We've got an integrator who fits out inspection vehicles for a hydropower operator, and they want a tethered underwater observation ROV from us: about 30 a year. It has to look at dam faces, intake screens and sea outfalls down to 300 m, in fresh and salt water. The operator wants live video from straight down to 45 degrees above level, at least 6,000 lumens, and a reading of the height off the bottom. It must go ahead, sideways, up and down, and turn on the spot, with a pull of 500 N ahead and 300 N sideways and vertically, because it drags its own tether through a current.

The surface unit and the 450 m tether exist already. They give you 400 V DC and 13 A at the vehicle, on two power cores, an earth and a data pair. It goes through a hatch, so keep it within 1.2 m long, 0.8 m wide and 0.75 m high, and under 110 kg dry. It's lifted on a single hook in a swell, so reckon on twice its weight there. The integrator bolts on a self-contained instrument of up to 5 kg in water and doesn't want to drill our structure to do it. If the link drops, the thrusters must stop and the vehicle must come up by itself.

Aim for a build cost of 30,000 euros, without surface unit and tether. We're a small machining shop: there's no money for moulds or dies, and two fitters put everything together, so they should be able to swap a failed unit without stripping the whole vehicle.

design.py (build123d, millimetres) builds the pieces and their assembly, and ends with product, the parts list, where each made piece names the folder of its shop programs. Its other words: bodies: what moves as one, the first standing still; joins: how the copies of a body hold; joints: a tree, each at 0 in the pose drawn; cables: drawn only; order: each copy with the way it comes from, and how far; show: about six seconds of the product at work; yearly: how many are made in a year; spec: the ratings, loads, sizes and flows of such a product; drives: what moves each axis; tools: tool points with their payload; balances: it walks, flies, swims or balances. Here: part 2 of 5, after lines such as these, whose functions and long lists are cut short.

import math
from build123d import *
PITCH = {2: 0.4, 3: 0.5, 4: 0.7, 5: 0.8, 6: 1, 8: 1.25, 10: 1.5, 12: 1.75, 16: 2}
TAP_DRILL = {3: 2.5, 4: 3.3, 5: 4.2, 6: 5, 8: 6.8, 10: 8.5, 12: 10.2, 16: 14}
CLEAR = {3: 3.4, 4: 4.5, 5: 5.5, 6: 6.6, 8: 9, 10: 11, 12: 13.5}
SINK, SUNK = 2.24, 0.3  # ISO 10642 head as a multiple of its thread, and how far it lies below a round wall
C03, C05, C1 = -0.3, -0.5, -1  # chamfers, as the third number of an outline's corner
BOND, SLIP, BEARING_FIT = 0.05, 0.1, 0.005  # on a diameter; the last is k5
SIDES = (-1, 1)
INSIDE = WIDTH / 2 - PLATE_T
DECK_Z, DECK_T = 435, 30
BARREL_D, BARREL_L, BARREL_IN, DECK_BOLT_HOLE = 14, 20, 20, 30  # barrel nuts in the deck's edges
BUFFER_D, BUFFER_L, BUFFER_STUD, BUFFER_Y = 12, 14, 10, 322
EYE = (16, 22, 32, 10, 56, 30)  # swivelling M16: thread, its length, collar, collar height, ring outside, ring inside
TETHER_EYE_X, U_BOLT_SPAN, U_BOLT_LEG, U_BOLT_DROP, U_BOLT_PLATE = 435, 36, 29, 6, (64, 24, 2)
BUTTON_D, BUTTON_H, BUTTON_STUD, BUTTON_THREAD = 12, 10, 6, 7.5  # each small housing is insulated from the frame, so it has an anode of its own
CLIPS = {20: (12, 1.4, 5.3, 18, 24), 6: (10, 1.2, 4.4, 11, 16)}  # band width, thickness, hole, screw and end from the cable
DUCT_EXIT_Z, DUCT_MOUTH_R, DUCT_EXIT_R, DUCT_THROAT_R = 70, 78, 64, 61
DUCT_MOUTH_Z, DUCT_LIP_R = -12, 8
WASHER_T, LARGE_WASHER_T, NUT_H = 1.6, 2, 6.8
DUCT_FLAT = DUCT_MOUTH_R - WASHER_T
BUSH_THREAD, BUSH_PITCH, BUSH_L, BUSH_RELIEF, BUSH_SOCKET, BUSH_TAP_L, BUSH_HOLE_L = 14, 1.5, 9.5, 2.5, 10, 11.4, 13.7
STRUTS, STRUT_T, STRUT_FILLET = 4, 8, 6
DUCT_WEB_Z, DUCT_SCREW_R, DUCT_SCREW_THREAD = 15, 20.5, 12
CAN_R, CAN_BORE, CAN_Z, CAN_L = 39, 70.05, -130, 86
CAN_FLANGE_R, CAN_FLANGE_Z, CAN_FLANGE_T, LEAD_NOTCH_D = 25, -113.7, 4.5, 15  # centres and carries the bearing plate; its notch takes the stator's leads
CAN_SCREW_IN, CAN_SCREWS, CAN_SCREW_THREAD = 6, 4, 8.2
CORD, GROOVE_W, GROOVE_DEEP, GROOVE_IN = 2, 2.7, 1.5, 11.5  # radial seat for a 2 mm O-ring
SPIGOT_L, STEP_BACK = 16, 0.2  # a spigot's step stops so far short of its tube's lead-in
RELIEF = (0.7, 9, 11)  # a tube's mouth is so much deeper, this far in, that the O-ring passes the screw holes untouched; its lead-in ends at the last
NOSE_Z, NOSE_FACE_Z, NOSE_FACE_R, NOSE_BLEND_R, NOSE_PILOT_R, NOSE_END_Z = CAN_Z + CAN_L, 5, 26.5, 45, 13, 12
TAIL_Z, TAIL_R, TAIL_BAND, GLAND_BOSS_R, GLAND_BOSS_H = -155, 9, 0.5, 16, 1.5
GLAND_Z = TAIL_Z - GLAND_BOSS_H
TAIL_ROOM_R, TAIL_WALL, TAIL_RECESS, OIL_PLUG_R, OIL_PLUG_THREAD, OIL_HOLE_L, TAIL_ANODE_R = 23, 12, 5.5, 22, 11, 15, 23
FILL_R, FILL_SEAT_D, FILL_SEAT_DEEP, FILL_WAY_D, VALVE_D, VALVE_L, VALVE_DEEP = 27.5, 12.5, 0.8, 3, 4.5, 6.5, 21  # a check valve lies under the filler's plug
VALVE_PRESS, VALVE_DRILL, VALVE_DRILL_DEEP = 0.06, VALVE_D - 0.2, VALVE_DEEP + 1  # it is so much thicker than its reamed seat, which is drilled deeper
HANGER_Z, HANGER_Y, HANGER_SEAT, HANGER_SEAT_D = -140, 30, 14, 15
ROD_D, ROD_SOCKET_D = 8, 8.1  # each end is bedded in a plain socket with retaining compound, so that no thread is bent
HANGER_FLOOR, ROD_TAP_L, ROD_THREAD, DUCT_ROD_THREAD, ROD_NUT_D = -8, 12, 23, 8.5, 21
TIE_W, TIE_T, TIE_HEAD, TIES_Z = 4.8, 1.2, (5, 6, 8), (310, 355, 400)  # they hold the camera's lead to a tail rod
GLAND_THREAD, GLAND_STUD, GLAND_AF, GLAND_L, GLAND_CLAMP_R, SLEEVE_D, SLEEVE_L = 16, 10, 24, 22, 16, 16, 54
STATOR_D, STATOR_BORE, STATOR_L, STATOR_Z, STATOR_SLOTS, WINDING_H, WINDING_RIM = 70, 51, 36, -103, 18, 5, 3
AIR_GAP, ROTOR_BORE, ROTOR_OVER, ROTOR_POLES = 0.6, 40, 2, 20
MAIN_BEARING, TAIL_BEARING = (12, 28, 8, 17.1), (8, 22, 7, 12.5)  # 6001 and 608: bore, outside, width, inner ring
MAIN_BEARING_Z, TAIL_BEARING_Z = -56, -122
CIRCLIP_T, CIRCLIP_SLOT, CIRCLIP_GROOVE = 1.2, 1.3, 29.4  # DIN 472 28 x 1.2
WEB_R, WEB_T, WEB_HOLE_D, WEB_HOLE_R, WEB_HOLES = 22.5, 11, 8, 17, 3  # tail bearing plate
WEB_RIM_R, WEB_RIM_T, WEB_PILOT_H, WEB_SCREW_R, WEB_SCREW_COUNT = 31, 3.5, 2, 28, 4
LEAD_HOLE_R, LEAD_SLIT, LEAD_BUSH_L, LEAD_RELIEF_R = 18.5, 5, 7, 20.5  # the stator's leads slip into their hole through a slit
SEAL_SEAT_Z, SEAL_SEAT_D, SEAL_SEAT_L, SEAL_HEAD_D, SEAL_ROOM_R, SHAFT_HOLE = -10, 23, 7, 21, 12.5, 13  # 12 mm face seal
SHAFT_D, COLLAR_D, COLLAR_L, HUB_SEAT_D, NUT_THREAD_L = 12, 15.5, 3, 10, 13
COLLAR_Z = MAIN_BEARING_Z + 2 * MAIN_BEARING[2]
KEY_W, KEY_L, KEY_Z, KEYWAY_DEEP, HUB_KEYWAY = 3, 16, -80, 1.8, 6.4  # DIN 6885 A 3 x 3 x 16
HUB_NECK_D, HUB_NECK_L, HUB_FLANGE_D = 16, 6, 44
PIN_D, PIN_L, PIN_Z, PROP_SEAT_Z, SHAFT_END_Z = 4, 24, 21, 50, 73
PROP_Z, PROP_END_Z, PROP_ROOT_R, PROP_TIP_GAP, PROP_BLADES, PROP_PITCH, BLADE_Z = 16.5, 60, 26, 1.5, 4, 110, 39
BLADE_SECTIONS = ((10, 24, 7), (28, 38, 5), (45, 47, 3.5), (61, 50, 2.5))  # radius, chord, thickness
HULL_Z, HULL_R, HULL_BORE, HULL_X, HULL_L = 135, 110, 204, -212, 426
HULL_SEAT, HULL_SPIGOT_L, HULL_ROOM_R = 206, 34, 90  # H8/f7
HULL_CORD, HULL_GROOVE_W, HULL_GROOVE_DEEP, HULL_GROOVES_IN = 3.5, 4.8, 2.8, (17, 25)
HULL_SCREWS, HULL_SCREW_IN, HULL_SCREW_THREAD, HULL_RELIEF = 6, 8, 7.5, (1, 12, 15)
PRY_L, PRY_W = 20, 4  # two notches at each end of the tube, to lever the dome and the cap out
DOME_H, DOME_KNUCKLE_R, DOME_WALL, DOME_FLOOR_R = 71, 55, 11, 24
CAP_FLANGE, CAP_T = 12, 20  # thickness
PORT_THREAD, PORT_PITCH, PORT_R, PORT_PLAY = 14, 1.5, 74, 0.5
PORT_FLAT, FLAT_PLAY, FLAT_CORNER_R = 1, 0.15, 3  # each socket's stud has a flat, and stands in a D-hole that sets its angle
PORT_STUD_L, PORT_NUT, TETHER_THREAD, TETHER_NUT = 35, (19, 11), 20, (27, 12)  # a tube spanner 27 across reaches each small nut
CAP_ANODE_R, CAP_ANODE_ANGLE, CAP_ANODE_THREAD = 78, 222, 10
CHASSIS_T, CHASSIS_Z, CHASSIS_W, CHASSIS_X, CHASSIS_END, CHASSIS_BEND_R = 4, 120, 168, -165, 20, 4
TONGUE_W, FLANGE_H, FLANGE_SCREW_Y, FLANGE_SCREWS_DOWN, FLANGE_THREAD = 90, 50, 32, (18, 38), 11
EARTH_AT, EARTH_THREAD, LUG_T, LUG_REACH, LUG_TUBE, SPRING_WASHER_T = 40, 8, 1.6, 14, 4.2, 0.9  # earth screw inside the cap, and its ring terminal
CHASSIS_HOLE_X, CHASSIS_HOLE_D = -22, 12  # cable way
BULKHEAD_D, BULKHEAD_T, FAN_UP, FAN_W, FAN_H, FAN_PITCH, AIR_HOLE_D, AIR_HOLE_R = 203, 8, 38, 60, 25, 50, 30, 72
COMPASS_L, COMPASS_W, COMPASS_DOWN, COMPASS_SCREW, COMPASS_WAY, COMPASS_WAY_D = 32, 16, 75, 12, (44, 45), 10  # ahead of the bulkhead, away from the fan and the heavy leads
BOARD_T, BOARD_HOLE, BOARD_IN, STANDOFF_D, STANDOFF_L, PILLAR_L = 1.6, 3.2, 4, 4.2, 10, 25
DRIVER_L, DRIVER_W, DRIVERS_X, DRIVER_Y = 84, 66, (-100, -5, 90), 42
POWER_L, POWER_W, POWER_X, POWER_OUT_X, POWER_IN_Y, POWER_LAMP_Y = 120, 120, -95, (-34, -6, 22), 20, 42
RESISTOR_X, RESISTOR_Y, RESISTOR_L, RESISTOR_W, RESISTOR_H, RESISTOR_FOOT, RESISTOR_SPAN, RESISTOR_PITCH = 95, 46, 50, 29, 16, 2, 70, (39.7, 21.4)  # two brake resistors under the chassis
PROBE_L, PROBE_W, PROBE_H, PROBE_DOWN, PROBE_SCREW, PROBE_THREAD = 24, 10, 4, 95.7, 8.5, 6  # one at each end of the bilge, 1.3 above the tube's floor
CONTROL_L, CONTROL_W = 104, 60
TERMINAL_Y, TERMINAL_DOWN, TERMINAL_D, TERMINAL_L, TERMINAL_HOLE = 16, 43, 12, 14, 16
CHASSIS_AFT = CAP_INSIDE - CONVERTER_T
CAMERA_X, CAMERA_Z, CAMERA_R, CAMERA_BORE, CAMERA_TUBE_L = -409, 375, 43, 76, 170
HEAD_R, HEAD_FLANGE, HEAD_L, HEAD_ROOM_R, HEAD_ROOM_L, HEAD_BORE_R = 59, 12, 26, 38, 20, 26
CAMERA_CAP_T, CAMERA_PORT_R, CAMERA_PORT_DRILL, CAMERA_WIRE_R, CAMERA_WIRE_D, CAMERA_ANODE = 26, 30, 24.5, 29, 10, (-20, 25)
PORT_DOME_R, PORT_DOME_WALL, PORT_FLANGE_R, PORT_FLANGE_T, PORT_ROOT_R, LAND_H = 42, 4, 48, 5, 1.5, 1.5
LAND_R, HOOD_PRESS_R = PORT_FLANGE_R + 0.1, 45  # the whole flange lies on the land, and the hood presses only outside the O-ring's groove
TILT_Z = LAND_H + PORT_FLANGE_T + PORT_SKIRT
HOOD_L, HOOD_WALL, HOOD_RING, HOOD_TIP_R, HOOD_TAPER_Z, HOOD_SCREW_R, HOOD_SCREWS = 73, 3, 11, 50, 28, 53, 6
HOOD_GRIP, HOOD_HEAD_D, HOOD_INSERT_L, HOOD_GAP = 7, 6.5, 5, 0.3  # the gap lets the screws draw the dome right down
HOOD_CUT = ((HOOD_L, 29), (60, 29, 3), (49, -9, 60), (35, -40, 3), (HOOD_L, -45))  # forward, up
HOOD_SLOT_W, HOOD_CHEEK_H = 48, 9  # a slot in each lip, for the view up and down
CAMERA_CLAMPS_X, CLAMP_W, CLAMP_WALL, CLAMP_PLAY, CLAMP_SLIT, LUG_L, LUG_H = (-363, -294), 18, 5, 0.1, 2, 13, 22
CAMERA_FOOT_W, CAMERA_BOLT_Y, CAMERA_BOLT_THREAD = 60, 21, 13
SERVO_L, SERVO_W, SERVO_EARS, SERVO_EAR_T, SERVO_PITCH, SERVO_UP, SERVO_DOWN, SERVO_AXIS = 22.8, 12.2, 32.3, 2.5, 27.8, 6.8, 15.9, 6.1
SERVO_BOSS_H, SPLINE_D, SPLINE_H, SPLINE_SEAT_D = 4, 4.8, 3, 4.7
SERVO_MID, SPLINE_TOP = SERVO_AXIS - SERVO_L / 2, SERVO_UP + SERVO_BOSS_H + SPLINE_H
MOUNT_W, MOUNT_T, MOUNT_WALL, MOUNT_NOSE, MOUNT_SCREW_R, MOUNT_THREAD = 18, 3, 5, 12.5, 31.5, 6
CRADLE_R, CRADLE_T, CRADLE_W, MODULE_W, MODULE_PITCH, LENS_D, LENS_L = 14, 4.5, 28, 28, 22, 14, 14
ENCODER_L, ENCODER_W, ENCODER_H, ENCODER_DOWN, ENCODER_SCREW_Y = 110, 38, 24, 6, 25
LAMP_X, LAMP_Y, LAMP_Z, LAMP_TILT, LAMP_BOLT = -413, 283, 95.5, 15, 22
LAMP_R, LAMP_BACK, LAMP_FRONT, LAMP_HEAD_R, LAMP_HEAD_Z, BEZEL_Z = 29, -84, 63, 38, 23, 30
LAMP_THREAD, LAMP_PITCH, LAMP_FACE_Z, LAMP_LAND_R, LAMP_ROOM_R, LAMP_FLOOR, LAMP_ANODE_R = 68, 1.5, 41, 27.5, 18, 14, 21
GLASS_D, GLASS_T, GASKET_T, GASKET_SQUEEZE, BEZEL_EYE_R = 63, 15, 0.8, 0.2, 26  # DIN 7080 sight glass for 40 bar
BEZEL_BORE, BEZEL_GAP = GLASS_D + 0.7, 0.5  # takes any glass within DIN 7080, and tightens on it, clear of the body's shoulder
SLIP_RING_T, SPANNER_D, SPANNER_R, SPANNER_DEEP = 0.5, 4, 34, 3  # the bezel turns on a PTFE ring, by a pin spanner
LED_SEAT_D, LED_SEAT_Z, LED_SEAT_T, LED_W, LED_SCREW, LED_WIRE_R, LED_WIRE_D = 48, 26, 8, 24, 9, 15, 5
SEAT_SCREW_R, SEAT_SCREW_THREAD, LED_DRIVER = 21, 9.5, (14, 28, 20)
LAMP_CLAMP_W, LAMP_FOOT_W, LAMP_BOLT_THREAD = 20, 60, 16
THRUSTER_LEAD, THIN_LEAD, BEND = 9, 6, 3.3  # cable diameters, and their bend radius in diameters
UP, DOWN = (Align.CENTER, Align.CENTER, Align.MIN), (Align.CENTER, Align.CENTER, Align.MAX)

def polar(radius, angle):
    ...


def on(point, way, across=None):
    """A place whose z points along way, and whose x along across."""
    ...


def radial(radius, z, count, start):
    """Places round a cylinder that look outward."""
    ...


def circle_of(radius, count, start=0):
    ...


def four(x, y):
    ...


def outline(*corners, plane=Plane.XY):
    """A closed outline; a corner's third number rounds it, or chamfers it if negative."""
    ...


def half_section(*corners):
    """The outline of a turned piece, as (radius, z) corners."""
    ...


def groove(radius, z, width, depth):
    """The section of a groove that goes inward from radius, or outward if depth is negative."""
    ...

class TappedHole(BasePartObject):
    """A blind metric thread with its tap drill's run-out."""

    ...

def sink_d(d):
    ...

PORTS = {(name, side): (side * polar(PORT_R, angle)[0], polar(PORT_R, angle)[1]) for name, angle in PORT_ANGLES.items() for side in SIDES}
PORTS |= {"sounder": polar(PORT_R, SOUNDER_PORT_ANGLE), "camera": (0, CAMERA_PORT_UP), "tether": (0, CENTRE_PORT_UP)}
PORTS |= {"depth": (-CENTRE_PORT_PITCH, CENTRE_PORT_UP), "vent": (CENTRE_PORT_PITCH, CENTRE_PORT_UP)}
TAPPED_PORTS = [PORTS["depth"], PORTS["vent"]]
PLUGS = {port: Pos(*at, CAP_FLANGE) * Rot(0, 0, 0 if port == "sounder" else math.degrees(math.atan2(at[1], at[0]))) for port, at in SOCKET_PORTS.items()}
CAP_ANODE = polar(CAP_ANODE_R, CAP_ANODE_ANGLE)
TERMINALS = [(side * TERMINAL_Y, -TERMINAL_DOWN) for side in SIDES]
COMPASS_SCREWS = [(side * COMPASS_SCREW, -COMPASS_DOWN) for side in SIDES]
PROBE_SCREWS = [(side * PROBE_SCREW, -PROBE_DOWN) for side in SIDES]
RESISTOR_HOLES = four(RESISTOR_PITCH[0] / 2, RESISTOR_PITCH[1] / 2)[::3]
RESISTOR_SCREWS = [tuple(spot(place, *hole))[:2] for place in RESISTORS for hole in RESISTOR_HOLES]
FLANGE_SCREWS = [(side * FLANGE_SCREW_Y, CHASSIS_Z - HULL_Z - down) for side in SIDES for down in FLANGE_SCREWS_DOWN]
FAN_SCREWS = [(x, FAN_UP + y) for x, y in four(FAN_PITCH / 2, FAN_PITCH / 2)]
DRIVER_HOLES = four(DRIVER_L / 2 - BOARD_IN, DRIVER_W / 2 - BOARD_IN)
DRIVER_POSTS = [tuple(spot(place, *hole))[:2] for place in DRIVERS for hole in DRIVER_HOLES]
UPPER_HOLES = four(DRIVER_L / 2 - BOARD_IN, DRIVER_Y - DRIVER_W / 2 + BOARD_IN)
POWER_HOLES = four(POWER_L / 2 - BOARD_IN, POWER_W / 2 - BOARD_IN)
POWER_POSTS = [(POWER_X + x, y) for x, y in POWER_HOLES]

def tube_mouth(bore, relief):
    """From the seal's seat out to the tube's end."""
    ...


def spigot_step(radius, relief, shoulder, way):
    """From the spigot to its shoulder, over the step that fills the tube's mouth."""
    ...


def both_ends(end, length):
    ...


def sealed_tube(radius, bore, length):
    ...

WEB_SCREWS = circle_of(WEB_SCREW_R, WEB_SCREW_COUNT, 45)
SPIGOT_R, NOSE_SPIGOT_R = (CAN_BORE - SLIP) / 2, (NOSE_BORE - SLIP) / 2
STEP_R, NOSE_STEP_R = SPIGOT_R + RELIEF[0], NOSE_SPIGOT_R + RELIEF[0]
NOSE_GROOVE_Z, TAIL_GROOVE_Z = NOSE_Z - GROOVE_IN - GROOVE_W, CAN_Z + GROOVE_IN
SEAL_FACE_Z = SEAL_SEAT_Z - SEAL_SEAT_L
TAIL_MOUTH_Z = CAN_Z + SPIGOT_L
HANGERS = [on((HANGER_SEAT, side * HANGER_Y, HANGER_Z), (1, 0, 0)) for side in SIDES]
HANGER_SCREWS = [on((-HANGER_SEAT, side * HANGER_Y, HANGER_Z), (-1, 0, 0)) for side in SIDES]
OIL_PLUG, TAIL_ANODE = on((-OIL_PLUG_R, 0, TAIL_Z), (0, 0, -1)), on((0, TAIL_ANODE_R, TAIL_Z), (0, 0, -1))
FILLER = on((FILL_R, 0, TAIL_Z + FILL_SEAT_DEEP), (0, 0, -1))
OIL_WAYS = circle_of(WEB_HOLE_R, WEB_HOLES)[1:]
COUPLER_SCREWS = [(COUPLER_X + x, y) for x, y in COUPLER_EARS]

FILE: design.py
def make_motor_tail():
    floor_z, recess_z, recess_r = TAIL_Z + TAIL_WALL, TAIL_MOUTH_Z - TAIL_RECESS, WEB_RIM_R + TAIL_ROOM_R - WEB_R
    boss = [(GLAND_THREAD / 2, GLAND_Z), (GLAND_BOSS_R, GLAND_Z, C05), (GLAND_BOSS_R, TAIL_Z)]
    outside = [(CAN_R + TAIL_BAND, TAIL_Z, TAIL_R), (CAN_R + TAIL_BAND, CAN_Z, C05), *spigot_step(SPIGOT_R, RELIEF, CAN_Z, 1)[::-1], (SPIGOT_R, TAIL_MOUTH_Z, C05)]
    inside = [(recess_r, TAIL_MOUTH_Z, C05), (recess_r, recess_z), (TAIL_ROOM_R, recess_z, C1), (TAIL_ROOM_R, floor_z), (GLAND_THREAD / 2, floor_z)]
    with BuildPart() as tail:
        revolve(half_section(*boss, *outside, *inside), Axis.Z)
        revolve(groove(SPIGOT_R, TAIL_GROOVE_Z, GROOVE_W, GROOVE_DEEP), Axis.Z, mode=Mode.SUBTRACT)
        with Locations(*radial(STEP_R, CAN_Z + CAN_SCREW_IN, CAN_SCREWS, 45)):
            TappedHole(4, CAN_SCREW_THREAD)
        with Locations(*HANGERS):
            CounterBoreHole(CLEAR[5] / 2, ROD_SOCKET_D / 2, HANGER_SEAT - HANGER_FLOOR)
        with Locations(*HANGERS, *HANGER_SCREWS):
            Cylinder(HANGER_SEAT_D / 2, CAN_R, align=UP, mode=Mode.SUBTRACT)
        with Locations(OIL_PLUG):
            TappedHole(6, OIL_PLUG_THREAD, OIL_HOLE_L)
        with Locations(OIL_PLUG * Pos(0, 0, -OIL_HOLE_L)):
            Cone(0, TAP_DRILL[6] / 2, 0.3 * TAP_DRILL[6], align=DOWN, mode=Mode.SUBTRACT)  # the drill's point
        with Locations(FILLER):
            Cylinder(FILL_SEAT_D / 2, FILL_SEAT_D, align=UP, mode=Mode.SUBTRACT)
            TappedHole(6, OIL_PLUG_THREAD)
            CounterBoreHole(FILL_WAY_D / 2, VALVE_D / 2, VALVE_DEEP)
            Hole(VALVE_DRILL / 2, VALVE_DRILL_DEEP)
        with Locations(TAIL_ANODE):
            TappedHole(4, BUTTON_THREAD)
    return tail.part


def make_bearing_plate():
    """Screwed to the can's flange at z = 0; it keeps the service loop away from the rotor."""
    seat_r, seat_deep, pilot_r = TAIL_BEARING[1] / 2, CAN_FLANGE_Z - TAIL_BEARING_Z + 0.5, CAN_FLANGE_R - SLIP / 2
    pilot = [(WEB_R, 0), (WEB_R, WEB_PILOT_H), (pilot_r, WEB_PILOT_H, C03), (pilot_r, 0)]
    outside = [(WEB_RIM_R, 0, C03), (WEB_RIM_R, -WEB_RIM_T), (WEB_R, -WEB_RIM_T), (WEB_R, -WEB_T, C05)]
    with BuildPart() as plate:
        revolve(half_section((seat_r, 0, C05), *pilot, *outside, (seat_r - 2, -WEB_T), (seat_r - 2, -seat_deep), (seat_r, -seat_deep)), Axis.Z)
        with BuildSketch(), Locations((LEAD_HOLE_R, 0)):
            Circle(WEB_HOLE_D / 2)
            Rectangle(WEB_RIM_R, LEAD_SLIT, align=(Align.MIN, Align.CENTER))
        extrude(amount=WEB_T, both=True, mode=Mode.SUBTRACT)
        with Locations((LEAD_RELIEF_R, 0, -LEAD_BUSH_L)):
            Cylinder(LEAD_NOTCH_D / 2, WEB_T, align=DOWN, mode=Mode.SUBTRACT)  # room for the leads to bend
        with Locations(*OIL_WAYS):
            Hole(WEB_HOLE_D / 2)
        with Locations(*WEB_SCREWS):
            Hole(CLEAR[3] / 2)
        with Locations(*COUPLER_SCREWS):
            Hole(3 / 2)
    return plate.part


SHAFT_TAIL_Z = TAIL_BEARING_Z + TAIL_BEARING[2]


def make_shaft(over=BEARING_FIT):
    """Its two journals are so much over their bearings' bores."""
    journal, main, seat, r = (TAIL_BEARING[0] + over) / 2, (MAIN_BEARING[0] + over) / 2, HUB_SEAT_D / 2, SHAFT_D / 2
    aft = [(0, TAIL_BEARING_Z), (journal, TAIL_BEARING_Z, C05), (journal, SHAFT_TAIL_Z), (seat, SHAFT_TAIL_Z, C05), (seat, MAIN_BEARING_Z + 0.5), (main, MAIN_BEARING_Z + 0.5, C05), (main, COLLAR_Z), (COLLAR_D / 2, COLLAR_Z)]
    fore = [(COLLAR_D / 2, COLLAR_Z + COLLAR_L), (r, COLLAR_Z + COLLAR_L), (r, PROP_SEAT_Z, C05), (4, PROP_SEAT_Z), (4, SHAFT_END_Z, -0.8), (0, SHAFT_END_Z)]
    with BuildPart() as shaft:
        revolve(half_section(*aft, *fore), Axis.Z)
        with BuildSketch(Plane((seat - KEYWAY_DEEP, 0, KEY_Z), x_dir=(0, 0, 1), z_dir=(1, 0, 0))):
            SlotOverall(KEY_L, KEY_W)
        extrude(amount=KEY_W, mode=Mode.SUBTRACT)
        with Locations(on((0, 0, PIN_Z), (1, 0, 0))):
            Hole(PIN_D / 2, SHAFT_D)
    return shaft.part


ROTOR_Z, ROTOR_L = STATOR_Z - ROTOR_OVER, STATOR_L + 2 * ROTOR_OVER
HUB_BORE = HUB_SEAT_D + 0.03


def make_rotor_hub():
    seat, flange_z, neck_z = (ROTOR_BORE - BOND) / 2, ROTOR_Z + ROTOR_L, MAIN_BEARING_Z - HUB_NECK_L
    outside = [(seat, ROTOR_Z, C05), (seat, flange_z), (HUB_FLANGE_D / 2, flange_z), (HUB_FLANGE_D / 2, neck_z, C05), (HUB_NECK_D / 2, neck_z), (HUB_NECK_D / 2, MAIN_BEARING_Z)]
    with BuildPart() as hub:
        revolve(half_section((HUB_BORE / 2, ROTOR_Z), *outside, (HUB_BORE / 2, MAIN_BEARING_Z, C03)), Axis.Z)
        with BuildSketch(Plane.XY.offset(ROTOR_Z)):
            Rectangle(HUB_KEYWAY, KEY_W, align=(Align.MIN, Align.CENTER))
        extrude(amount=MAIN_BEARING_Z - ROTOR_Z, mode=Mode.SUBTRACT)
    return hub.part


def duct_window():
    """One of the four openings between the struts."""
    with BuildSketch() as window:
        Circle(DUCT_THROAT_R - 0.5)
        Circle(NOSE_FACE_R, mode=Mode.SUBTRACT)
        with Locations((STRUT_T / 2, STRUT_T / 2)):
            Rectangle(DUCT_THROAT_R, DUCT_THROAT_R, align=Align.MIN, mode=Mode.INTERSECT)
        fillet(window.vertices(), STRUT_FILLET)
    return window.sketch


def make_duct():
    outside = [(DUCT_MOUTH_R, DUCT_MOUTH_Z, 2), (DUCT_MOUTH_R, 6, 60), (DUCT_EXIT_R + 0.5, DUCT_EXIT_Z, 1), (DUCT_THROAT_R + 0.8, DUCT_EXIT_Z, C05), (DUCT_THROAT_R, 50)]
    web = [(DUCT_THROAT_R, DUCT_WEB_Z), (NOSE_PILOT_R + 0.1, DUCT_WEB_Z), (NOSE_PILOT_R + 0.1, NOSE_FACE_Z, C05), (DUCT_THROAT_R, NOSE_FACE_Z), (DUCT_THROAT_R, DUCT_MOUTH_Z, DUCT_LIP_R)]
    with BuildPart() as duct:
        revolve(half_section(*outside, *web), Axis.Z)
        with BuildSketch(Plane.XY.offset(NOSE_FACE_Z)), PolarLocations(0, STRUTS):
            add(duct_window())
        extrude(amount=DUCT_WEB_Z - NOSE_FACE_Z, mode=Mode.SUBTRACT)
        with Locations(*radial(DUCT_FLAT, 0, 2, 0)):
            Box(DUCT_MOUTH_R, DUCT_MOUTH_R, WASHER_T + 1, align=UP, mode=Mode.SUBTRACT)
            Hole(BUSH_THREAD / 2, BUSH_TAP_L)
            Hole((BUSH_THREAD - BUSH_PITCH) / 2, BUSH_HOLE_L)
        with Locations(*[(x, y, DUCT_WEB_Z) for x, y in circle_of(DUCT_SCREW_R, STRUTS, 45)]):
            CounterSinkHole(CLEAR[4] / 2, sink_d(4) / 2, DUCT_WEB_Z - NOSE_FACE_Z, 90)
    return duct.part


def make_propeller(hand=1):
    with BuildPart() as blade:
        for radius, chord, thickness in BLADE_SECTIONS:
            with BuildSketch(Plane.YZ.offset(radius)):
                with Locations((0, BLADE_Z)):
                    Ellipse(chord / 2, thickness / 2, rotation=hand * math.degrees(math.atan(PROP_PITCH / (2 * math.pi * radius))))
        loft()
        Cylinder(DUCT_THROAT_R - PROP_TIP_GAP, PROP_END_Z, align=UP, rotation=(0, 0, 180), mode=Mode.INTERSECT)
    with BuildPart() as propeller:
        revolve(half_section((0, PROP_Z), (PROP_ROOT_R, PROP_Z), (PROP_ROOT_R - 5, BLADE_Z + 5, 60), (10, PROP_END_Z), (0, PROP_END_Z)), Axis.Z)
        with PolarLocations(0, PROP_BLADES, 45):
            add(blade.part)
        with Locations(on((0, 0, PROP_Z), (0, 0, -1), (1, 0, 0))):
            CounterBoreHole(CLEAR[8] / 2, SHAFT_D / 2 + 0.15, PROP_SEAT_Z - PROP_Z)
            Box(PIN_L + 1, PIN_D + 0.3, PIN_Z - PROP_Z + PIN_D / 2 + 0.5, align=DOWN, mode=Mode.SUBTRACT)  # takes the drive pin
    return propeller.part


def make_right_propeller():
    return make_propeller(1)


def make_left_propeller():
    with BuildPart() as propeller:
        add(mirror(make_propeller(1), Plane.XZ, mode=Mode.PRIVATE))
    return propeller.part


# ---- Electronics housing
HULL_SPIGOT_R = (HULL_SEAT - SLIP) / 2
HULL_STEP_R, HULL_STEP = HULL_SPIGOT_R + HULL_RELIEF[0], spigot_step(HULL_SPIGOT_R, HULL_RELIEF, 0, -1)
DOME_GROOVES_Z = [-inset - HULL_GROOVE_W for inset in HULL_GROOVES_IN]
CROWN_R = ((HULL_R - DOME_KNUCKLE_R) ** 2 + DOME_H**2 - DOME_KNUCKLE_R**2) / (2 * (DOME_H - DOME_KNUCKLE_R))
KNUCKLE_ANGLE = math.degrees(math.atan2(CROWN_R - DOME_H, HULL_R - DOME_KNUCKLE_R))


def make_hull_tube():
    seat_l = HULL_SPIGOT_L + 1
    with BuildPart() as tube:
        revolve(both_ends([(HULL_BORE / 2, seat_l + 2), (HULL_SEAT / 2, seat_l), *tube_mouth(HULL_SEAT, HULL_RELIEF), (HULL_R, 0, C05)], HULL_L), Axis.Z)
        with Locations(*radial(HULL_R, HULL_SCREW_IN, HULL_SCREWS, 30), *radial(HULL_R, HULL_L - HULL_SCREW_IN, HULL_SCREWS, 30)):
            CounterSinkHole(CLEAR[5] / 2, sink_d(5) / 2, 10, 90)
        with BuildSketch(Plane.YZ), Locations((0, 0), (0, HULL_L)):
            SlotOverall(PRY_L, 2 * PRY_W)
        extrude(amount=HULL_R, both=True, mode=Mode.SUBTRACT)
    return tube.part


def make_hull_dome():
    """A torispherical head; z = 0 is its shoulder."""
    floor_z = DOME_H - DOME_WALL
    with BuildPart() as dome:
        with BuildSketch(Plane.XZ):
            with BuildLine():
                knuckle = CenterArc((HULL_R - DOME_KNUCKLE_R, 0), DOME_KNUCKLE_R, 0, KNUCKLE_ANGLE)
                CenterArc((0, DOME_H - CROWN_R), CROWN_R, KNUCKLE_ANGLE, 90 - KNUCKLE_ANGLE)
                Polyline((0, DOME_H), (0, -HULL_SPIGOT_L), (HULL_SPIGOT_R - 1, -HULL_SPIGOT_L), (HULL_SPIGOT_R, 1 - HULL_SPIGOT_L), *HULL_STEP, knuckle @ 0)
            make_face()
        revolve(axis=Axis.Z)
        revolve(half_section((0, -HULL_SPIGOT_L), (HULL_ROOM_R, -HULL_SPIGOT_L), (HULL_ROOM_R, floor_z - 19, 30), (DOME_FLOOR_R, floor_z), (0, floor_z)), Axis.Z, mode=Mode.SUBTRACT)
        for z in DOME_GROOVES_Z:
            revolve(groove(HULL_SPIGOT_R, z, HULL_GROOVE_W, HULL_GROOVE_DEEP), Axis.Z, mode=Mode.SUBTRACT)
        with Locations(*radial(HULL_STEP_R, -HULL_SCREW_IN, HULL_SCREWS, 30)):
            TappedHole(5, HULL_SCREW_THREAD)
    return dome.part


def d_hole(d):
    """For a stud with its flat toward -x."""
    with BuildSketch() as hole:
        Circle((d + PORT_PLAY) / 2)
        with Locations((PORT_FLAT - FLAT_PLAY - d / 2, 0)):
            Rectangle(d, d, align=(Align.MAX, Align.CENTER), mode=Mode.SUBTRACT)
        fillet(hole.vertices().group_by(Axis.X)[0], FLAT_CORNER_R)
    return hole.sketch


def make_hull_cap():
    """z = 0 is its shoulder; x is the vehicle's y."""
    floor_z = CAP_FLANGE - CAP_T
    with BuildPart() as cap:
        outside = [(HULL_SPIGOT_R, -HULL_SPIGOT_L, C1), *HULL_STEP, (HULL_R, 0, C05), (HULL_R, CAP_FLANGE, C1), (0, CAP_FLANGE)]
        revolve(half_section(*outside, (0, floor_z), (HULL_ROOM_R, floor_z, 2), (HULL_ROOM_R, -HULL_SPIGOT_L, C1)), Axis.Z)
        for z in DOME_GROOVES_Z:
            revolve(groove(HULL_SPIGOT_R, z, HULL_GROOVE_W, HULL_GROOVE_DEEP), Axis.Z, mode=Mode.SUBTRACT)
        with Locations(*radial(HULL_STEP_R, -HULL_SCREW_IN, HULL_SCREWS, 30)):
            TappedHole(5, HULL_SCREW_THREAD)
        with BuildSketch(Plane.XY.offset(CAP_FLANGE)):
            add([Pos(0, 0, -CAP_FLANGE) * place * d_hole(PORT_THREAD) for place in PLUGS.values()])
            add(Pos(*PORTS["tether"]) * d_hole(TETHER_THREAD))
        extrude(amount=-CAP_T, mode=Mode.SUBTRACT)
        with Locations(*[on((x, y, -HULL_SPIGOT_L), (0, 0, -1)) for x, y in PROBE_SCREWS]):
            TappedHole(3, PROBE_THREAD)
        with Locations(*TAPPED_PORTS):
            Hole(PORT_THREAD / 2)
        with Locations((*CAP_ANODE, CAP_FLANGE)):
            TappedHole(6, CAP_ANODE_THREAD)
        with Locations(*[on((x, y, floor_z), (0, 0, -1)) for x, y in FLANGE_SCREWS]):
            TappedHole(5, FLANGE_THREAD)
        with Locations(on((EARTH_AT, EARTH_AT, floor_z), (0, 0, -1))):
            TappedHole(4, EARTH_THREAD)
    return cap.part


CHASSIS_WEB_HOLES = [*((x, y, STANDOFF_D) for x, y in DRIVER_POSTS + POWER_POSTS), (CHASSIS_HOLE_X, 0, CHASSIS_HOLE_D)]


def chassis_tray():
    with BuildSketch() as tray:
        with Locations(((CHASSIS_AFT + CHASSIS_X - CHASSIS_END / 2) / 2, 0)):
            RectangleRounded(CHASSIS_AFT - CHASSIS_X - 1.5 * CHASSIS_END, CHASSIS_W, 6)
    return tray.sketch


def make_chassis():
    """In the vehicle's x and y, on z = 0; both ends are bent down."""
    aft, fore, t, r = CHASSIS_AFT, CHASSIS_X, CHASSIS_T, CHASSIS_BEND_R
    with BuildPart() as chassis:
        spine = outline((fore, -FLANGE_H), (fore, t, r + t), (aft, t, r + t), (aft, -FLANGE_H), (aft - t, -FLANGE_H), (aft - t, 0, r), (fore + t, 0, r), (fore + t, -FLANGE_H), plane=Plane.XZ)
        extrude(spine, TONGUE_W / 2, both=True)
        extrude(chassis_tray(), t)
        for x, y, d in CHASSIS_WEB_HOLES:
            with Locations((x, y)):
                Hole(d / 2, 2 * t)
        with Locations(*RESISTOR_SCREWS):
            Hole(3 / 2, 2 * t)
        for x, holes, d in ((aft, FLANGE_SCREWS, CLEAR[5]), (aft, TERMINALS, TERMINAL_HOLE), (fore + t, FLANGE_SCREWS, 4)):
            with Locations(*[on((x, y, z + HULL_Z - CHASSIS_Z), (1, 0, 0)) for y, z in holes]):
                Hole(d / 2, t + 1)
    return chassis.part


AIR_HOLES = [polar(AIR_HOLE_R, angle) for angle in (0, 180, 215, 325)]


def make_bulkhead():
    """Steadies the chassis in the tube, and parts the cooling air's way out from its way back."""
    with BuildPart() as bulkhead:
        with BuildSketch():
            Circle(BULKHEAD_D / 2)
            with Locations((0, FAN_UP)):
                Circle(FAN_W / 2 - 2, mode=Mode.SUBTRACT)
            with Locations(*AIR_HOLES):
                Circle(AIR_HOLE_D / 2, mode=Mode.SUBTRACT)
            with Locations(*FLANGE_SCREWS):
                Circle(CLEAR[4] / 2, mode=Mode.SUBTRACT)
            with Locations(COMPASS_WAY):
                Circle(COMPASS_WAY_D / 2, mode=Mode.SUBTRACT)
        extrude(amount=BULKHEAD_T)
        with Locations(*FAN_SCREWS):
            Hole(4 / 2)
        with Locations(*COMPASS_SCREWS, *PROBE_SCREWS):
            Hole(3 / 2)
    return bulkhead.part


def board(length, width, holes):
    with BuildPart() as bare:
        with BuildSketch():
            Rectangle(length, width)
            with Locations(*holes):
                Circle(BOARD_HOLE / 2, mode=Mode.SUBTRACT)
        extrude(amount=BOARD_T)
    return bare.part


def make_driver_board():
    return board(DRIVER_L, DRIVER_W, DRIVER_HOLES)


def make_power_board():
    return board(POWER_L, POWER_W, POWER_HOLES)


def make_control_board():
    return board(CONTROL_L, CONTROL_W, UPPER_HOLES)


# ---- Camera
CAMERA_SPIGOT_R = (CAMERA_BORE - SLIP) / 2
CAMERA_STEP_R = CAMERA_SPIGOT_R + RELIEF[0]
HEAD_GROOVE_Z = -HEAD_L - GROOVE_IN - GROOVE_W
HOOD_HOLES = circle_of(HOOD_SCREW_R, HOOD_SCREWS, 30)


def make_camera_tube():
    with BuildPart() as tube:
        revolve(sealed_tube(CAMERA_R, CAMERA_BORE, CAMERA_TUBE_L), Axis.Z)
        with Locations(*radial(CAMERA_R, CAN_SCREW_IN, CAN_SCREWS, 45), *radial(CAMERA_R, CAMERA_TUBE_L - CAN_SCREW_IN, CAN_SCREWS, 45)):
            CounterSinkHole(CLEAR[4] / 2, sink_d(4) / 2, 7, 90)
    return tube.part


def make_camera_head():
    back = -HEAD_L - SPIGOT_L
    outside = [(CAMERA_SPIGOT_R, back, C05), *spigot_step(CAMERA_SPIGOT_R, RELIEF, -HEAD_L, -1), (CAMERA_R, -HEAD_L), (HEAD_R, -HEAD_FLANGE, 5), (HEAD_R, 0, C05), (LAND_R, 0), (LAND_R, LAND_H)]
    with BuildPart() as head:
        revolve(half_section(*outside, (HEAD_ROOM_R, LAND_H), (HEAD_ROOM_R, -HEAD_ROOM_L), (HEAD_BORE_R, -HEAD_ROOM_L, C05), (HEAD_BORE_R, back)), Axis.Z)
        revolve(groove(PORT_DOME_R, LAND_H - GROOVE_DEEP, GROOVE_DEEP, -GROOVE_W), Axis.Z, mode=Mode.SUBTRACT)
        revolve(groove(CAMERA_SPIGOT_R, HEAD_GROOVE_Z, GROOVE_W, GROOVE_DEEP), Axis.Z, mode=Mode.SUBTRACT)
        with Locations(*radial(CAMERA_STEP_R, -HEAD_L - CAN_SCREW_IN, CAN_SCREWS, 45)):
            TappedHole(4, CAN_SCREW_THREAD)
        with Locations(*[on((x, y, -HEAD_L), (0, 0, -1)) for x, y in HOOD_HOLES]):
            CounterBoreHole(CLEAR[3] / 2, HOOD_HEAD_D / 2, HEAD_L - HOOD_GRIP)
        with Locations(*[(side * MOUNT_SCREW_R, 0, -HEAD_ROOM_L) for side in SIDES]):
            TappedHole(3, MOUNT_THREAD)
    return head.part


ENCODER_SCREWS = [(side * ENCODER_SCREW_Y, -ENCODER_DOWN) for side in SIDES]

def make_camera_cap():
    with BuildPart() as cap:
        revolve(half_section((0, -CAMERA_CAP_T), (CAMERA_R, -CAMERA_CAP_T, C1), (CAMERA_R, 0, C03), *spigot_step(CAMERA_SPIGOT_R, RELIEF, 0, 1)[::-1], (CAMERA_SPIGOT_R, SPIGOT_L, C05), (0, SPIGOT_L)), Axis.Z)
        revolve(groove(CAMERA_SPIGOT_R, GROOVE_IN, GROOVE_W, GROOVE_DEEP), Axis.Z, mode=Mode.SUBTRACT)
        with Locations(*radial(CAMERA_STEP_R, CAN_SCREW_IN, CAN_SCREWS, 45)):
            TappedHole(4, CAN_SCREW_THREAD)
        with Locations((0, CAMERA_PORT_R, -CAMERA_CAP_T)):
            Cylinder(PORT_THREAD / 2, CAP_T + PORT_PITCH, align=UP, mode=Mode.SUBTRACT)
            Cylinder((PORT_THREAD - PORT_PITCH) / 2, CAMERA_PORT_DRILL, align=UP, mode=Mode.SUBTRACT)
        with Locations((0, CAMERA_WIRE_R)):
            Hole(CAMERA_WIRE_D / 2)
        with Locations(*[(x, y, SPIGOT_L) for x, y in ENCODER_SCREWS]):
            TappedHole(3, MOUNT_THREAD)
        with Locations(on((*CAMERA_ANODE, -CAMERA_CAP_T), (0, 0, -1))):
            TappedHole(4, BUTTON_THREAD)
    return cap.part


def make_hood():
    """Clamps the dome on its land, and guards it above and below, on each side of the camera's view."""
    flange_z, lip = LAND_H + PORT_FLANGE_T, [(HEAD_R, HOOD_TAPER_Z, 100), (HOOD_TIP_R, HOOD_L)]
    outside = [(PORT_FLANGE_R + 0.4, HOOD_GAP, C05), (HEAD_R, HOOD_GAP), *lip]
    inside = [(HOOD_TIP_R - HOOD_WALL, HOOD_L), (HEAD_R - HOOD_WALL, HOOD_TAPER_Z, 100), (HEAD_R - HOOD_WALL, HOOD_RING), (PORT_DOME_R + 0.5, HOOD_RING), (PORT_DOME_R + 0.5, flange_z + PORT_ROOT_R), (HOOD_PRESS_R, flange_z), (PORT_FLANGE_R + 0.4, flange_z)]
    cheek = [(HEAD_R - HOOD_CHEEK_H, HOOD_RING), (HEAD_R, HOOD_RING), *lip, (HOOD_TIP_R - HOOD_CHEEK_H, HOOD_L), (HEAD_R - HOOD_CHEEK_H, HOOD_TAPER_Z)]
    with BuildPart() as hood:
        revolve(half_section(*outside, *inside), Axis.Z)
        extrude(outline(*[(z, -r, *rest) for r, z, *rest in cheek], plane=Plane.ZY), HOOD_SLOT_W / 2 + HOOD_WALL, both=True)
        extrude(outline(*HOOD_CUT, (HOOD_L + 1, HOOD_CUT[-1][1]), (HOOD_L + 1, HOOD_CUT[0][1]), plane=Plane.ZY), HEAD_R + 1, both=True, mode=Mode.SUBTRACT)
        with Locations((0, 0, HOOD_RING)):
            Box(HOOD_SLOT_W, 2 * HEAD_R + 2, HOOD_L, align=UP, mode=Mode.SUBTRACT)
        with Locations(*HOOD_HOLES):
            Cylinder(4 / 2, HOOD_INSERT_L + 2, align=UP, mode=Mode.SUBTRACT)  # for M3 heat-set inserts
    return hood.part


def clamp_outline(radius, foot, foot_width, slit_angle):
    ring = radius + CLAMP_WALL
    with BuildSketch() as sketch:
        Circle(ring)
        Rectangle(foot, foot_width, align=(Align.MIN, Align.CENTER))
        with Locations(Rot(0, 0, slit_angle)):
            Rectangle(ring + LUG_L, LUG_H, align=(Align.MIN, Align.CENTER))
        fillet([v for v in sketch.vertices() if abs(math.hypot(v.X, v.Y) - ring) < 0.01], 6)
    return sketch.sketch


def split_clamp(radius, foot, foot_width, slit_angle, width, bolt, thread, depth):
    """A slit ring on a foot at +x, with two threads in the foot and a pinch screw across the slit."""
    ring, turn = radius + CLAMP_WALL, Rot(0, 0, slit_angle)
    with BuildPart() as clamp:
        with BuildSketch():
            add(clamp_outline(radius, foot, foot_width, slit_angle))
            Circle(radius + CLAMP_PLAY / 2, mode=Mode.SUBTRACT)
            with Locations(turn):
                Rectangle(ring + LUG_L, CLAMP_SLIT, align=(Align.MIN, Align.CENTER), mode=Mode.SUBTRACT)
        extrude(amount=width / 2, both=True)
        with Locations(*[on((foot, side * bolt, 0), (1, 0, 0)) for side in SIDES]):
            TappedHole(thread, depth)
        with Locations(turn * pinch_place(radius)):
            Cylinder(CLEAR[5] / 2, LUG_H / 2, align=DOWN, mode=Mode.SUBTRACT)
            Cylinder(5 / 2, LUG_H, align=DOWN, mode=Mode.SUBTRACT)
    return clamp.part


def pinch_place(radius):
    return on((radius + CLAMP_WALL + LUG_L / 2 + 0.5, LUG_H / 2, 0), (0, 1, 0))


CAMERA_CLAMP = (CAMERA_R, DECK_Z - CAMERA_Z, CAMERA_FOOT_W, 90, CLAMP_W, CAMERA_BOLT_Y, 6, CAMERA_BOLT_THREAD)
LAMP_CLAMP = (LAMP_R, INSIDE - LAMP_Y, LAMP_FOOT_W, 180, LAMP_CLAMP_W, LAMP_BOLT, 8, LAMP_BOLT_THREAD)


def make_camera_clamp():
    return split_clamp(*CAMERA_CLAMP)


SERVO_HOLES = [(SERVO_MID + side * SERVO_PITCH / 2, 0) for side in SIDES]
MOUNT_FOOT = -HEAD_ROOM_L - TILT_Z


def make_servo_mount():
    """In the servo's frame: z is the tilt axis, x points forward."""
    with BuildPart() as mount:
        extrude(outline((MOUNT_FOOT, -MOUNT_W / 2), (MOUNT_NOSE, -MOUNT_W / 2, 6), (MOUNT_NOSE, MOUNT_W / 2, 6), (MOUNT_FOOT, MOUNT_W / 2)), -MOUNT_WALL)
        with BuildSketch(Plane.YZ.offset(MOUNT_FOOT)):
            SlotCenterToCenter(2 * MOUNT_SCREW_R - 8, MOUNT_W, rotation=90)
            with Locations((0, -MOUNT_SCREW_R), (0, MOUNT_SCREW_R)):
                Circle(CLEAR[3] / 2, mode=Mode.SUBTRACT)
        extrude(amount=MOUNT_T)
        with Locations((SERVO_MID, 0)):
            Box(SERVO_L + 0.5, SERVO_W + 0.5, MOUNT_WALL, align=DOWN, mode=Mode.SUBTRACT)
        with Locations(*SERVO_HOLES):
            Hole(1.8 / 2, MOUNT_WALL)
    return mount.part


def make_cradle():
    """In the servo's frame: an arm on the spline, and a plate ahead of the servo for the camera."""
    arm_z, top = SPLINE_TOP - SPLINE_H + 0.5, SPLINE_TOP + 2
    with BuildPart() as cradle:
        with BuildSketch(Plane.XY.offset(arm_z)):
            Circle(6)
            Polygon((0, -6), (CRADLE_R + CRADLE_T, -8), (CRADLE_R + CRADLE_T, 8), (0, 6), align=None)
        extrude(amount=top - arm_z)
        with BuildSketch(Plane.YZ.offset(CRADLE_R)):
            RectangleRounded(CRADLE_W, 2 * top, 3)
            with Locations(*four(MODULE_PITCH / 2, MODULE_PITCH / 2)[::3]):
                Circle(1.8 / 2, mode=Mode.SUBTRACT)
        extrude(amount=CRADLE_T)
        with Locations(on((0, 0, arm_z), (0, 0, -1))):
            CounterBoreHole(2.4 / 2, SPLINE_SEAT_D / 2, SPLINE_TOP - arm_z)  # the spline cuts its own teeth
    return cradle.part


# ---- Lamp
GLASS_Z = LAMP_FACE_Z + LAND_H + 0.1
LED_SCREWS = four(LED_SCREW, LED_SCREW)[::3]
SEAT_SCREWS, SPANNER_HOLES = circle_of(SEAT_SCREW_R, 2, 90), circle_of(SPANNER_R, 2, 90)
LAMP_ANODE = on((-LAMP_ANODE_R, 0, LAMP_BACK), (0, 0, -1))


def make_lamp_body():
    thread, floor_z = LAMP_THREAD / 2, LAMP_BACK + LAMP_FLOOR
    outside = [(LAMP_R, LAMP_BACK, C1), (LAMP_R, LAMP_HEAD_Z), (LAMP_HEAD_R, LAMP_HEAD_Z + 4), (LAMP_HEAD_R, BEZEL_Z, C03), (thread, BEZEL_Z), (thread, LAMP_FACE_Z, C1), (LAMP_LAND_R, LAMP_FACE_Z), (LAMP_LAND_R, LAMP_FACE_Z + LAND_H)]
    inside = [(LED_SEAT_D / 2, LAMP_FACE_Z + LAND_H, C05), (LED_SEAT_D / 2, LED_SEAT_Z), (LAMP_ROOM_R, LED_SEAT_Z), (LAMP_ROOM_R, floor_z), (PORT_THREAD / 2, floor_z), (PORT_THREAD / 2, LAMP_BACK)]
    with BuildPart() as body:
        revolve(half_section(*outside, *inside), Axis.Z)
        revolve(groove(thread, BEZEL_Z, 3, 1.1), Axis.Z, mode=Mode.SUBTRACT)  # thread relief
        with Locations(*[(x, y, LED_SEAT_Z) for x, y in SEAT_SCREWS]):
            TappedHole(3, SEAT_SCREW_THREAD)
        with Locations(LAMP_ANODE):
            TappedHole(4, BUTTON_THREAD)
    return body.part


def make_bezel():
    back_z, lip_z = BEZEL_Z + BEZEL_GAP, GLASS_Z + GLASS_T + GASKET_T + SLIP_RING_T
    with BuildPart() as bezel:
        outside = [(LAMP_THREAD / 2, back_z), (LAMP_HEAD_R, back_z, C03), (LAMP_HEAD_R, LAMP_FRONT, C1), (BEZEL_EYE_R, LAMP_FRONT, -3), (BEZEL_EYE_R, lip_z)]
        revolve(half_section(*outside, (BEZEL_BORE / 2, lip_z), (BEZEL_BORE / 2, LAMP_FACE_Z + 4, C05), (LAMP_THREAD / 2, LAMP_FACE_Z + 4)), Axis.Z)
        revolve(groove(LAMP_THREAD / 2, LAMP_FACE_Z + 1, 3, -0.3), Axis.Z, mode=Mode.SUBTRACT)  # thread relief
        with Locations(*[(x, y, LAMP_FRONT) for x, y in SPANNER_HOLES]):
            Hole(SPANNER_D / 2, SPANNER_DEEP)
    return bezel.part


def make_led_seat():
    """Screwed down on heat paste, and lifts out with the LED and its driver."""
    with BuildPart() as seat:
        revolve(half_section((0, 0), ((LED_SEAT_D - SLIP) / 2, 0, C05), ((LED_SEAT_D - SLIP) / 2, LED_SEAT_T, C03), (0, LED_SEAT_T)), Axis.Z)
        with Locations(*LED_SCREWS):
            Hole(3 / 2)
        with Locations((LED_WIRE_R, 0)):
            Hole(LED_WIRE_D / 2)
        with Locations(*SEAT_SCREWS):
            Hole(CLEAR[3] / 2)
    return seat.part


def make_lamp_clamp():
    return split_clamp(*LAMP_CLAMP)


# ---- Standard parts
def make_screw(d, length, head_d, head_h, key, round_off=0):
    with BuildPart() as screw:
        revolve(half_section((0, -length), (d / 2, -length, -min(0.12 * d, 0.6)), (d / 2, 0), (head_d / 2, 0), (head_d / 2, head_h, round_off or -0.08 * head_h), (0, head_h)), Axis.Z)
        with BuildSketch(Plane.XY.offset(head_h)):
            RegularPolygon(key / 2, 6, major_radius=False)
        extrude(amount=-0.55 * head_h, mode=Mode.SUBTRACT)
    return screw.part


def make_cap_screw(d, length):
    head_d, key = {2: (3.8, 1.5), 3: (5.5, 2.5), 4: (7, 3), 5: (8.5, 4), 6: (10, 5), 8: (13, 6)}[d]
    return make_screw(d, length, head_d, d, key)


def make_button_screw(d, length):
    head_d, key = {3: (5.7, 2), 4: (7.6, 2.5), 5: (9.5, 3), 6: (10.5, 4)}[d]
    return make_screw(d, length, head_d, 0.55 * d, key, 0.45 * d)


def make_countersunk_screw(d, length):
    with BuildPart() as screw:
        revolve(half_section((0, -length), (d / 2, -length, -0.1 * d), (d / 2, (1 - SINK) * d / 2), (SINK * d / 2, 0), (0, 0)), Axis.Z)
        with BuildSketch():
            RegularPolygon(0.31 * d, 6, major_radius=False)
        extrude(amount=-0.45 * d, mode=Mode.SUBTRACT)
    return screw.part


def make_tapping_screw():
    with BuildPart() as screw:
        revolve(half_section((0, -9.5), (0.2, -9.5), (1.1, -7.7), (1.1, 0), (2.1, 0), (2.1, 1.8, 0.7), (0, 1.8)), Axis.Z)
    return screw.part


def make_nut(d, flats, height, collar=0):
    """A plain nut, or one with a nylon collar of that whole height."""
    with BuildPart() as nut:
        with BuildSketch():
            RegularPolygon(flats / 2, 6, major_radius=False)
        extrude(amount=height)
        if collar:
            Cylinder(0.46 * flats, collar, align=UP)
        Cylinder(d / 2, max(height, collar), align=UP, mode=Mode.SUBTRACT)
    return nut.part


def make_ring(bore, outside, height):
    """A washer, insert, standoff, gasket or bearing ring, on z = 0."""
    with BuildPart() as ring:
        with BuildSketch():
            Circle(outside / 2)
            if bore:
                Circle(bore / 2, mode=Mode.SUBTRACT)
        extrude(amount=height)
    return ring.part


def make_inner_ring(bearing):
    bore, _, width, ring = bearing
    with BuildPart() as inner:
        revolve(half_section((bore / 2, 0, C03), (ring / 2, 0), (ring / 2, width), (bore / 2, width, C03)), Axis.Z)
    return inner.part


def make_outer_ring(bearing):
    _, outside, width, ring = bearing
    with BuildPart() as outer:
        revolve(half_section((ring / 2 + 0.1, 0.3), (outside / 2 - 2, 0.3), (outside / 2 - 2, 0), (outside / 2, 0, C03), (outside / 2, width, C03), (outside / 2 - 2, width), (outside / 2 - 2, width - 0.3), (ring / 2 + 0.1, width - 0.3)), Axis.Z)
    return outer.part


def make_o_ring(bore, cord):
    with BuildPart() as ring:
        Torus((bore + cord) / 2, cord / 2)
    return ring.part


def make_insert(d, length):
    with BuildPart() as insert:
        revolve(groove((d + 1) / 2, -length, length, 0.5), Axis.Z)
    return insert.part


def make_dowel():
    with BuildPart() as pin:
        revolve(half_section((0, 0), (PIN_D / 2, 0, -0.4), (PIN_D / 2, PIN_L, -0.4), (0, PIN_L)), Axis.Z)
    return pin.part


def make_key():
    with BuildPart() as key:
        with BuildSketch():
            SlotOverall(KEY_L, KEY_W)
        extrude(amount=KEY_W)
    return key.part


def make_circlip():
    outer = CIRCLIP_GROOVE / 2
    with BuildPart() as ring:
        with BuildSketch():
            Circle(outer)
            with Locations((0, -0.6)):
                Circle(outer - 2.3, mode=Mode.SUBTRACT)
            with Locations((-4.7, 3.2 - outer), (4.7, 3.2 - outer)):
                Circle(2.2)
                Circle(1, mode=Mode.SUBTRACT)
            Rectangle(5.4, outer, align=(Align.CENTER, Align.MAX), mode=Mode.SUBTRACT)
        extrude(amount=CIRCLIP_T)
    return ring.part


def make_barrel_nut():
    with BuildPart() as barrel:
        revolve(half_section((0, -BARREL_L), (BARREL_D / 2, -BARREL_L, C05), (BARREL_D / 2, 0, C05), (0, 0)), Axis.Z)
        with Locations(on((0, 0, -BARREL_L / 2), (1, 0, 0))):
            Hole(8 / 2)
        Box(2 * BARREL_D, 1.5, 3, mode=Mode.SUBTRACT)
    return barrel.part


def make_eye_bolt():
    d, shank, collar, collar_h, outer, inner = EYE
    wire = (outer - inner) / 2
    with BuildPart() as bolt:
        revolve(half_section((0, -shank), (d / 2, -shank, -0.6 * PITCH[d]), (d / 2, 0), (collar / 2, 0), (collar / 2, 0.45 * collar_h), (0.28 * wire, collar_h), (0, collar_h)), Axis.Z)
        revolve(groove(collar / 2, 2, 0.6, 3), Axis.Z, mode=Mode.SUBTRACT)  # the ring turns above this gap
        with Locations(Location((0, 0, outer / 2 + 0.1), (90, 0, 0))):
            Torus((outer - wire) / 2, wire / 2)
    return bolt.part


def make_u_bolt():
    """Its plate lies under z = 0, and its legs point up."""
    half = U_BOLT_SPAN / 2
    with BuildPart() as bolt:
        with BuildLine(Plane.XZ) as path:
            Line((-half, U_BOLT_LEG), (-half, -U_BOLT_DROP))
            CenterArc((0, -U_BOLT_DROP), half, 180, 180)
            Line((half, -U_BOLT_DROP), (half, U_BOLT_LEG))
        with BuildSketch(Plane.XY.offset(U_BOLT_LEG)), Locations((-half, 0)):
            Circle(8 / 2)
        sweep(path=path.line)
        with BuildSketch():
            SlotOverall(*U_BOLT_PLATE[:2])
        extrude(amount=-U_BOLT_PLATE[2])
    return bolt.part


def make_button_anode():
    with BuildPart() as anode:
        revolve(half_section((0, -BUTTON_STUD), (2, -BUTTON_STUD, -0.4), (2, 0), (BUTTON_D / 2, 0), (BUTTON_D / 2, BUTTON_H, 2), (0, BUTTON_H)), Axis.Z)
        with Locations((0, 0, BUTTON_H)):
            Box(BUTTON_D, 1.6, 2, align=DOWN, mode=Mode.SUBTRACT)
    return anode.part


def make_grommet():
    bore, neck, lip = CHASSIS_HOLE_D / 2 - 2, CHASSIS_HOLE_D / 2, CHASSIS_HOLE_D / 2 + 2
    with BuildPart() as grommet:
        revolve(half_section((bore, -2.5), (neck - 0.5, -2.5), (neck + 0.6, 0), (neck, 0), (neck, CHASSIS_T), (lip, CHASSIS_T), (lip, CHASSIS_T + 2, 1.5), (bore, CHASSIS_T + 2)), Axis.Z)
    return grommet.part


def make_ring_terminal():
    with BuildPart() as lug:
        with BuildSketch():
            Circle(4)
            Rectangle(LUG_REACH - 6, LUG_TUBE - 0.4, align=(Align.MIN, Align.CENTER))
            Circle(4.3 / 2, mode=Mode.SUBTRACT)
        extrude(amount=LUG_T)
        with Locations(on((LUG_REACH, 0, LUG_TUBE / 2), (1, 0, 0))):
            Cylinder(LUG_TUBE / 2, 7, align=DOWN)
            Hole(2.6 / 2, 5.5)
    return lug.part


def make_spring_washer():
    with BuildPart() as washer:
        add(make_ring(4.1, 7.6, SPRING_WASHER_T))
        Box(4, 0.3, SPRING_WASHER_T, align=(Align.MIN, Align.CENTER, Align.MIN), mode=Mode.SUBTRACT)
    return washer.part


def make_leak_probe():
    with BuildPart() as probe:
        add(board(PROBE_L, PROBE_W, [(x, 0) for x, _ in PROBE_SCREWS]))
        Box(PROBE_W, PROBE_W, PROBE_H, align=UP)
    return probe.part


def make_brake_resistor():
    with BuildPart() as resistor:
        Box(RESISTOR_L, RESISTOR_W - 14, RESISTOR_H, align=UP)
        chamfer(resistor.edges().filter_by(Axis.X).group_by(Axis.Z)[-1], 3)
        Box(RESISTOR_L, RESISTOR_W, RESISTOR_FOOT, align=UP)
        with Locations(on((0, 0, RESISTOR_H / 2), (1, 0, 0))):
            Cylinder(1.5, RESISTOR_SPAN)
        with Locations(*RESISTOR_HOLES):
            Hole(BOARD_HOLE / 2)
    return resistor.part


def make_pillar():
    with BuildPart() as pillar:
        Cylinder(0.59 * 5.5, PILLAR_L, align=UP)
        chamfer(pillar.edges().filter_by(GeomType.CIRCLE), 0.44)
        with BuildSketch():
            RegularPolygon(5.5 / 2, 6, major_radius=False, rotation=30)
        extrude(amount=PILLAR_L, mode=Mode.INTERSECT)
        revolve(half_section((0, 0), (0, -6), (1.5, -6, C03), (1.5, -0.75), (1.175, -0.75), (1.175, 0)), Axis.Z)
        with Locations((0, 0, PILLAR_L)):
            Hole(3 / 2, 6)
    return pillar.part


def make_p_clip(d):
    width, t, hole, screw, end = CLIPS[d]
    with BuildPart() as clip:
        with BuildSketch(Plane.XZ):
            with Locations((0, d / 2 + t)):
                Circle(d / 2 + t)
            Rectangle(end, 2 * t, align=(Align.MIN, Align.MIN))
            with Locations((0, d / 2 + t)):
                Circle(d / 2, mode=Mode.SUBTRACT)
        extrude(amount=width / 2, both=True)
        with Locations((screw, 0)):
            Hole(hole / 2, 3 * t)
    return clip.part


def make_cable_tie(d):
    """Drawn tight round a rod at the origin, and a lead of that diameter beside it on +x."""
    with BuildPart() as tie:
        with BuildSketch():
            for grow, mode in ((TIE_T, Mode.ADD), (0, Mode.SUBTRACT)):
                add(tie_outline(d, grow), mode=mode)
        extrude(amount=TIE_W / 2, both=True)
        with Locations((-(ROD_D + TIE_T) / 2, 0)):
            Box(*TIE_HEAD, align=(Align.MAX, Align.CENTER, Align.CENTER))
    return tie.part


def tie_outline(d, grow):
    apart, angle = (ROD_D + d) / 2, math.degrees(math.acos((ROD_D - d) / (ROD_D + d)))
    with BuildSketch() as sketch:
        with BuildLine():
            rod = CenterArc((0, 0), ROD_D / 2 + grow, angle, 360 - 2 * angle)
            cable = CenterArc((apart, 0), d / 2 + grow, -angle, 2 * angle)
            Line(rod @ 1, cable @ 0)
            Line(cable @ 1, rod @ 0)
        make_face()
    return sketch.sketch


# ---- Bought units
def make_buffer():
    with BuildPart() as buffer:
        revolve(half_section((0, -BUFFER_STUD), (2, -BUFFER_STUD), (2, 0), (BUFFER_D / 2, 0), (BUFFER_D / 2, 5, 6), (2.5, BUFFER_L, 2.5), (0, BUFFER_L)), Axis.Z)
    return buffer.part


def make_stator():
    with BuildPart() as stack:
        with BuildSketch():
            Circle(STATOR_D / 2)
            Circle(STATOR_BORE / 2, mode=Mode.SUBTRACT)
            with PolarLocations(STATOR_BORE / 2, STATOR_SLOTS):
                Rectangle(2.4, 1.2, mode=Mode.SUBTRACT)  # slot mouths between the teeth
        extrude(amount=STATOR_L)
    return stack.part


def make_windings():
    outer, inner = STATOR_D / 2 - WINDING_RIM, STATOR_BORE / 2 + 1.3
    with BuildPart() as windings:
        for root, tip in ((0, -WINDING_H), (STATOR_L, STATOR_L + WINDING_H)):
            revolve(half_section((inner, root), (outer, root), (outer, tip, -1.5), (inner, tip, -1.5)), Axis.Z)
    return windings.part


def make_rotor():
    outer = STATOR_BORE / 2 - AIR_GAP
    with BuildPart() as rotor:
        with BuildSketch():
            Circle(outer)
            Circle(ROTOR_BORE / 2, mode=Mode.SUBTRACT)
            with PolarLocations(outer, ROTOR_POLES):
                Rectangle(5, 0.5, mode=Mode.SUBTRACT)  # between the magnets
        extrude(amount=ROTOR_L)
    return rotor.part


def make_seal_head():
    """Bellows, spring and carbon ring as one, on the shaft's collar."""
    length, r, grip = SEAL_FACE_Z - COLLAR_Z - COLLAR_L, SEAL_HEAD_D / 2, SHAFT_D / 2 - 0.2
    with BuildPart() as head:
        revolve(half_section((grip, 0), (r, 0), (r, 3), (r - 1, 3), (r - 1, 12), (r, 12), (r, length - 2), (r - 1.5, length - 2), (r - 1.5, length), (7, length), (7, 8), (grip, 8)), Axis.Z)
    return head.part


def make_lead_gland():
    """z points away from the motor; four screws clamp the lead, and the sleeve eases its bend."""
    bore, end = THRUSTER_LEAD / 2, GLAND_L + SLEEVE_L
    with BuildPart() as gland:
        revolve(half_section((bore, -GLAND_STUD), (GLAND_THREAD / 2, -GLAND_STUD), (GLAND_THREAD / 2, 0), (11, 0), (11, 8), (12.5, 8, C1), (12.5, GLAND_L, 4), (SLEEVE_D / 2, GLAND_L), (SLEEVE_D / 2, end, 2), (bore, end)), Axis.Z)
        with BuildSketch():
            RegularPolygon(GLAND_AF / 2, 6, major_radius=False, rotation=30)
            Circle(bore, mode=Mode.SUBTRACT)
        extrude(amount=6)
        with Locations(*radial(GLAND_CLAMP_R, GLAND_L / 2 + 2, 4, 0)):
            Cylinder(3.5, 5, align=DOWN)
            Hole(1.5, 2)
    return gland.part
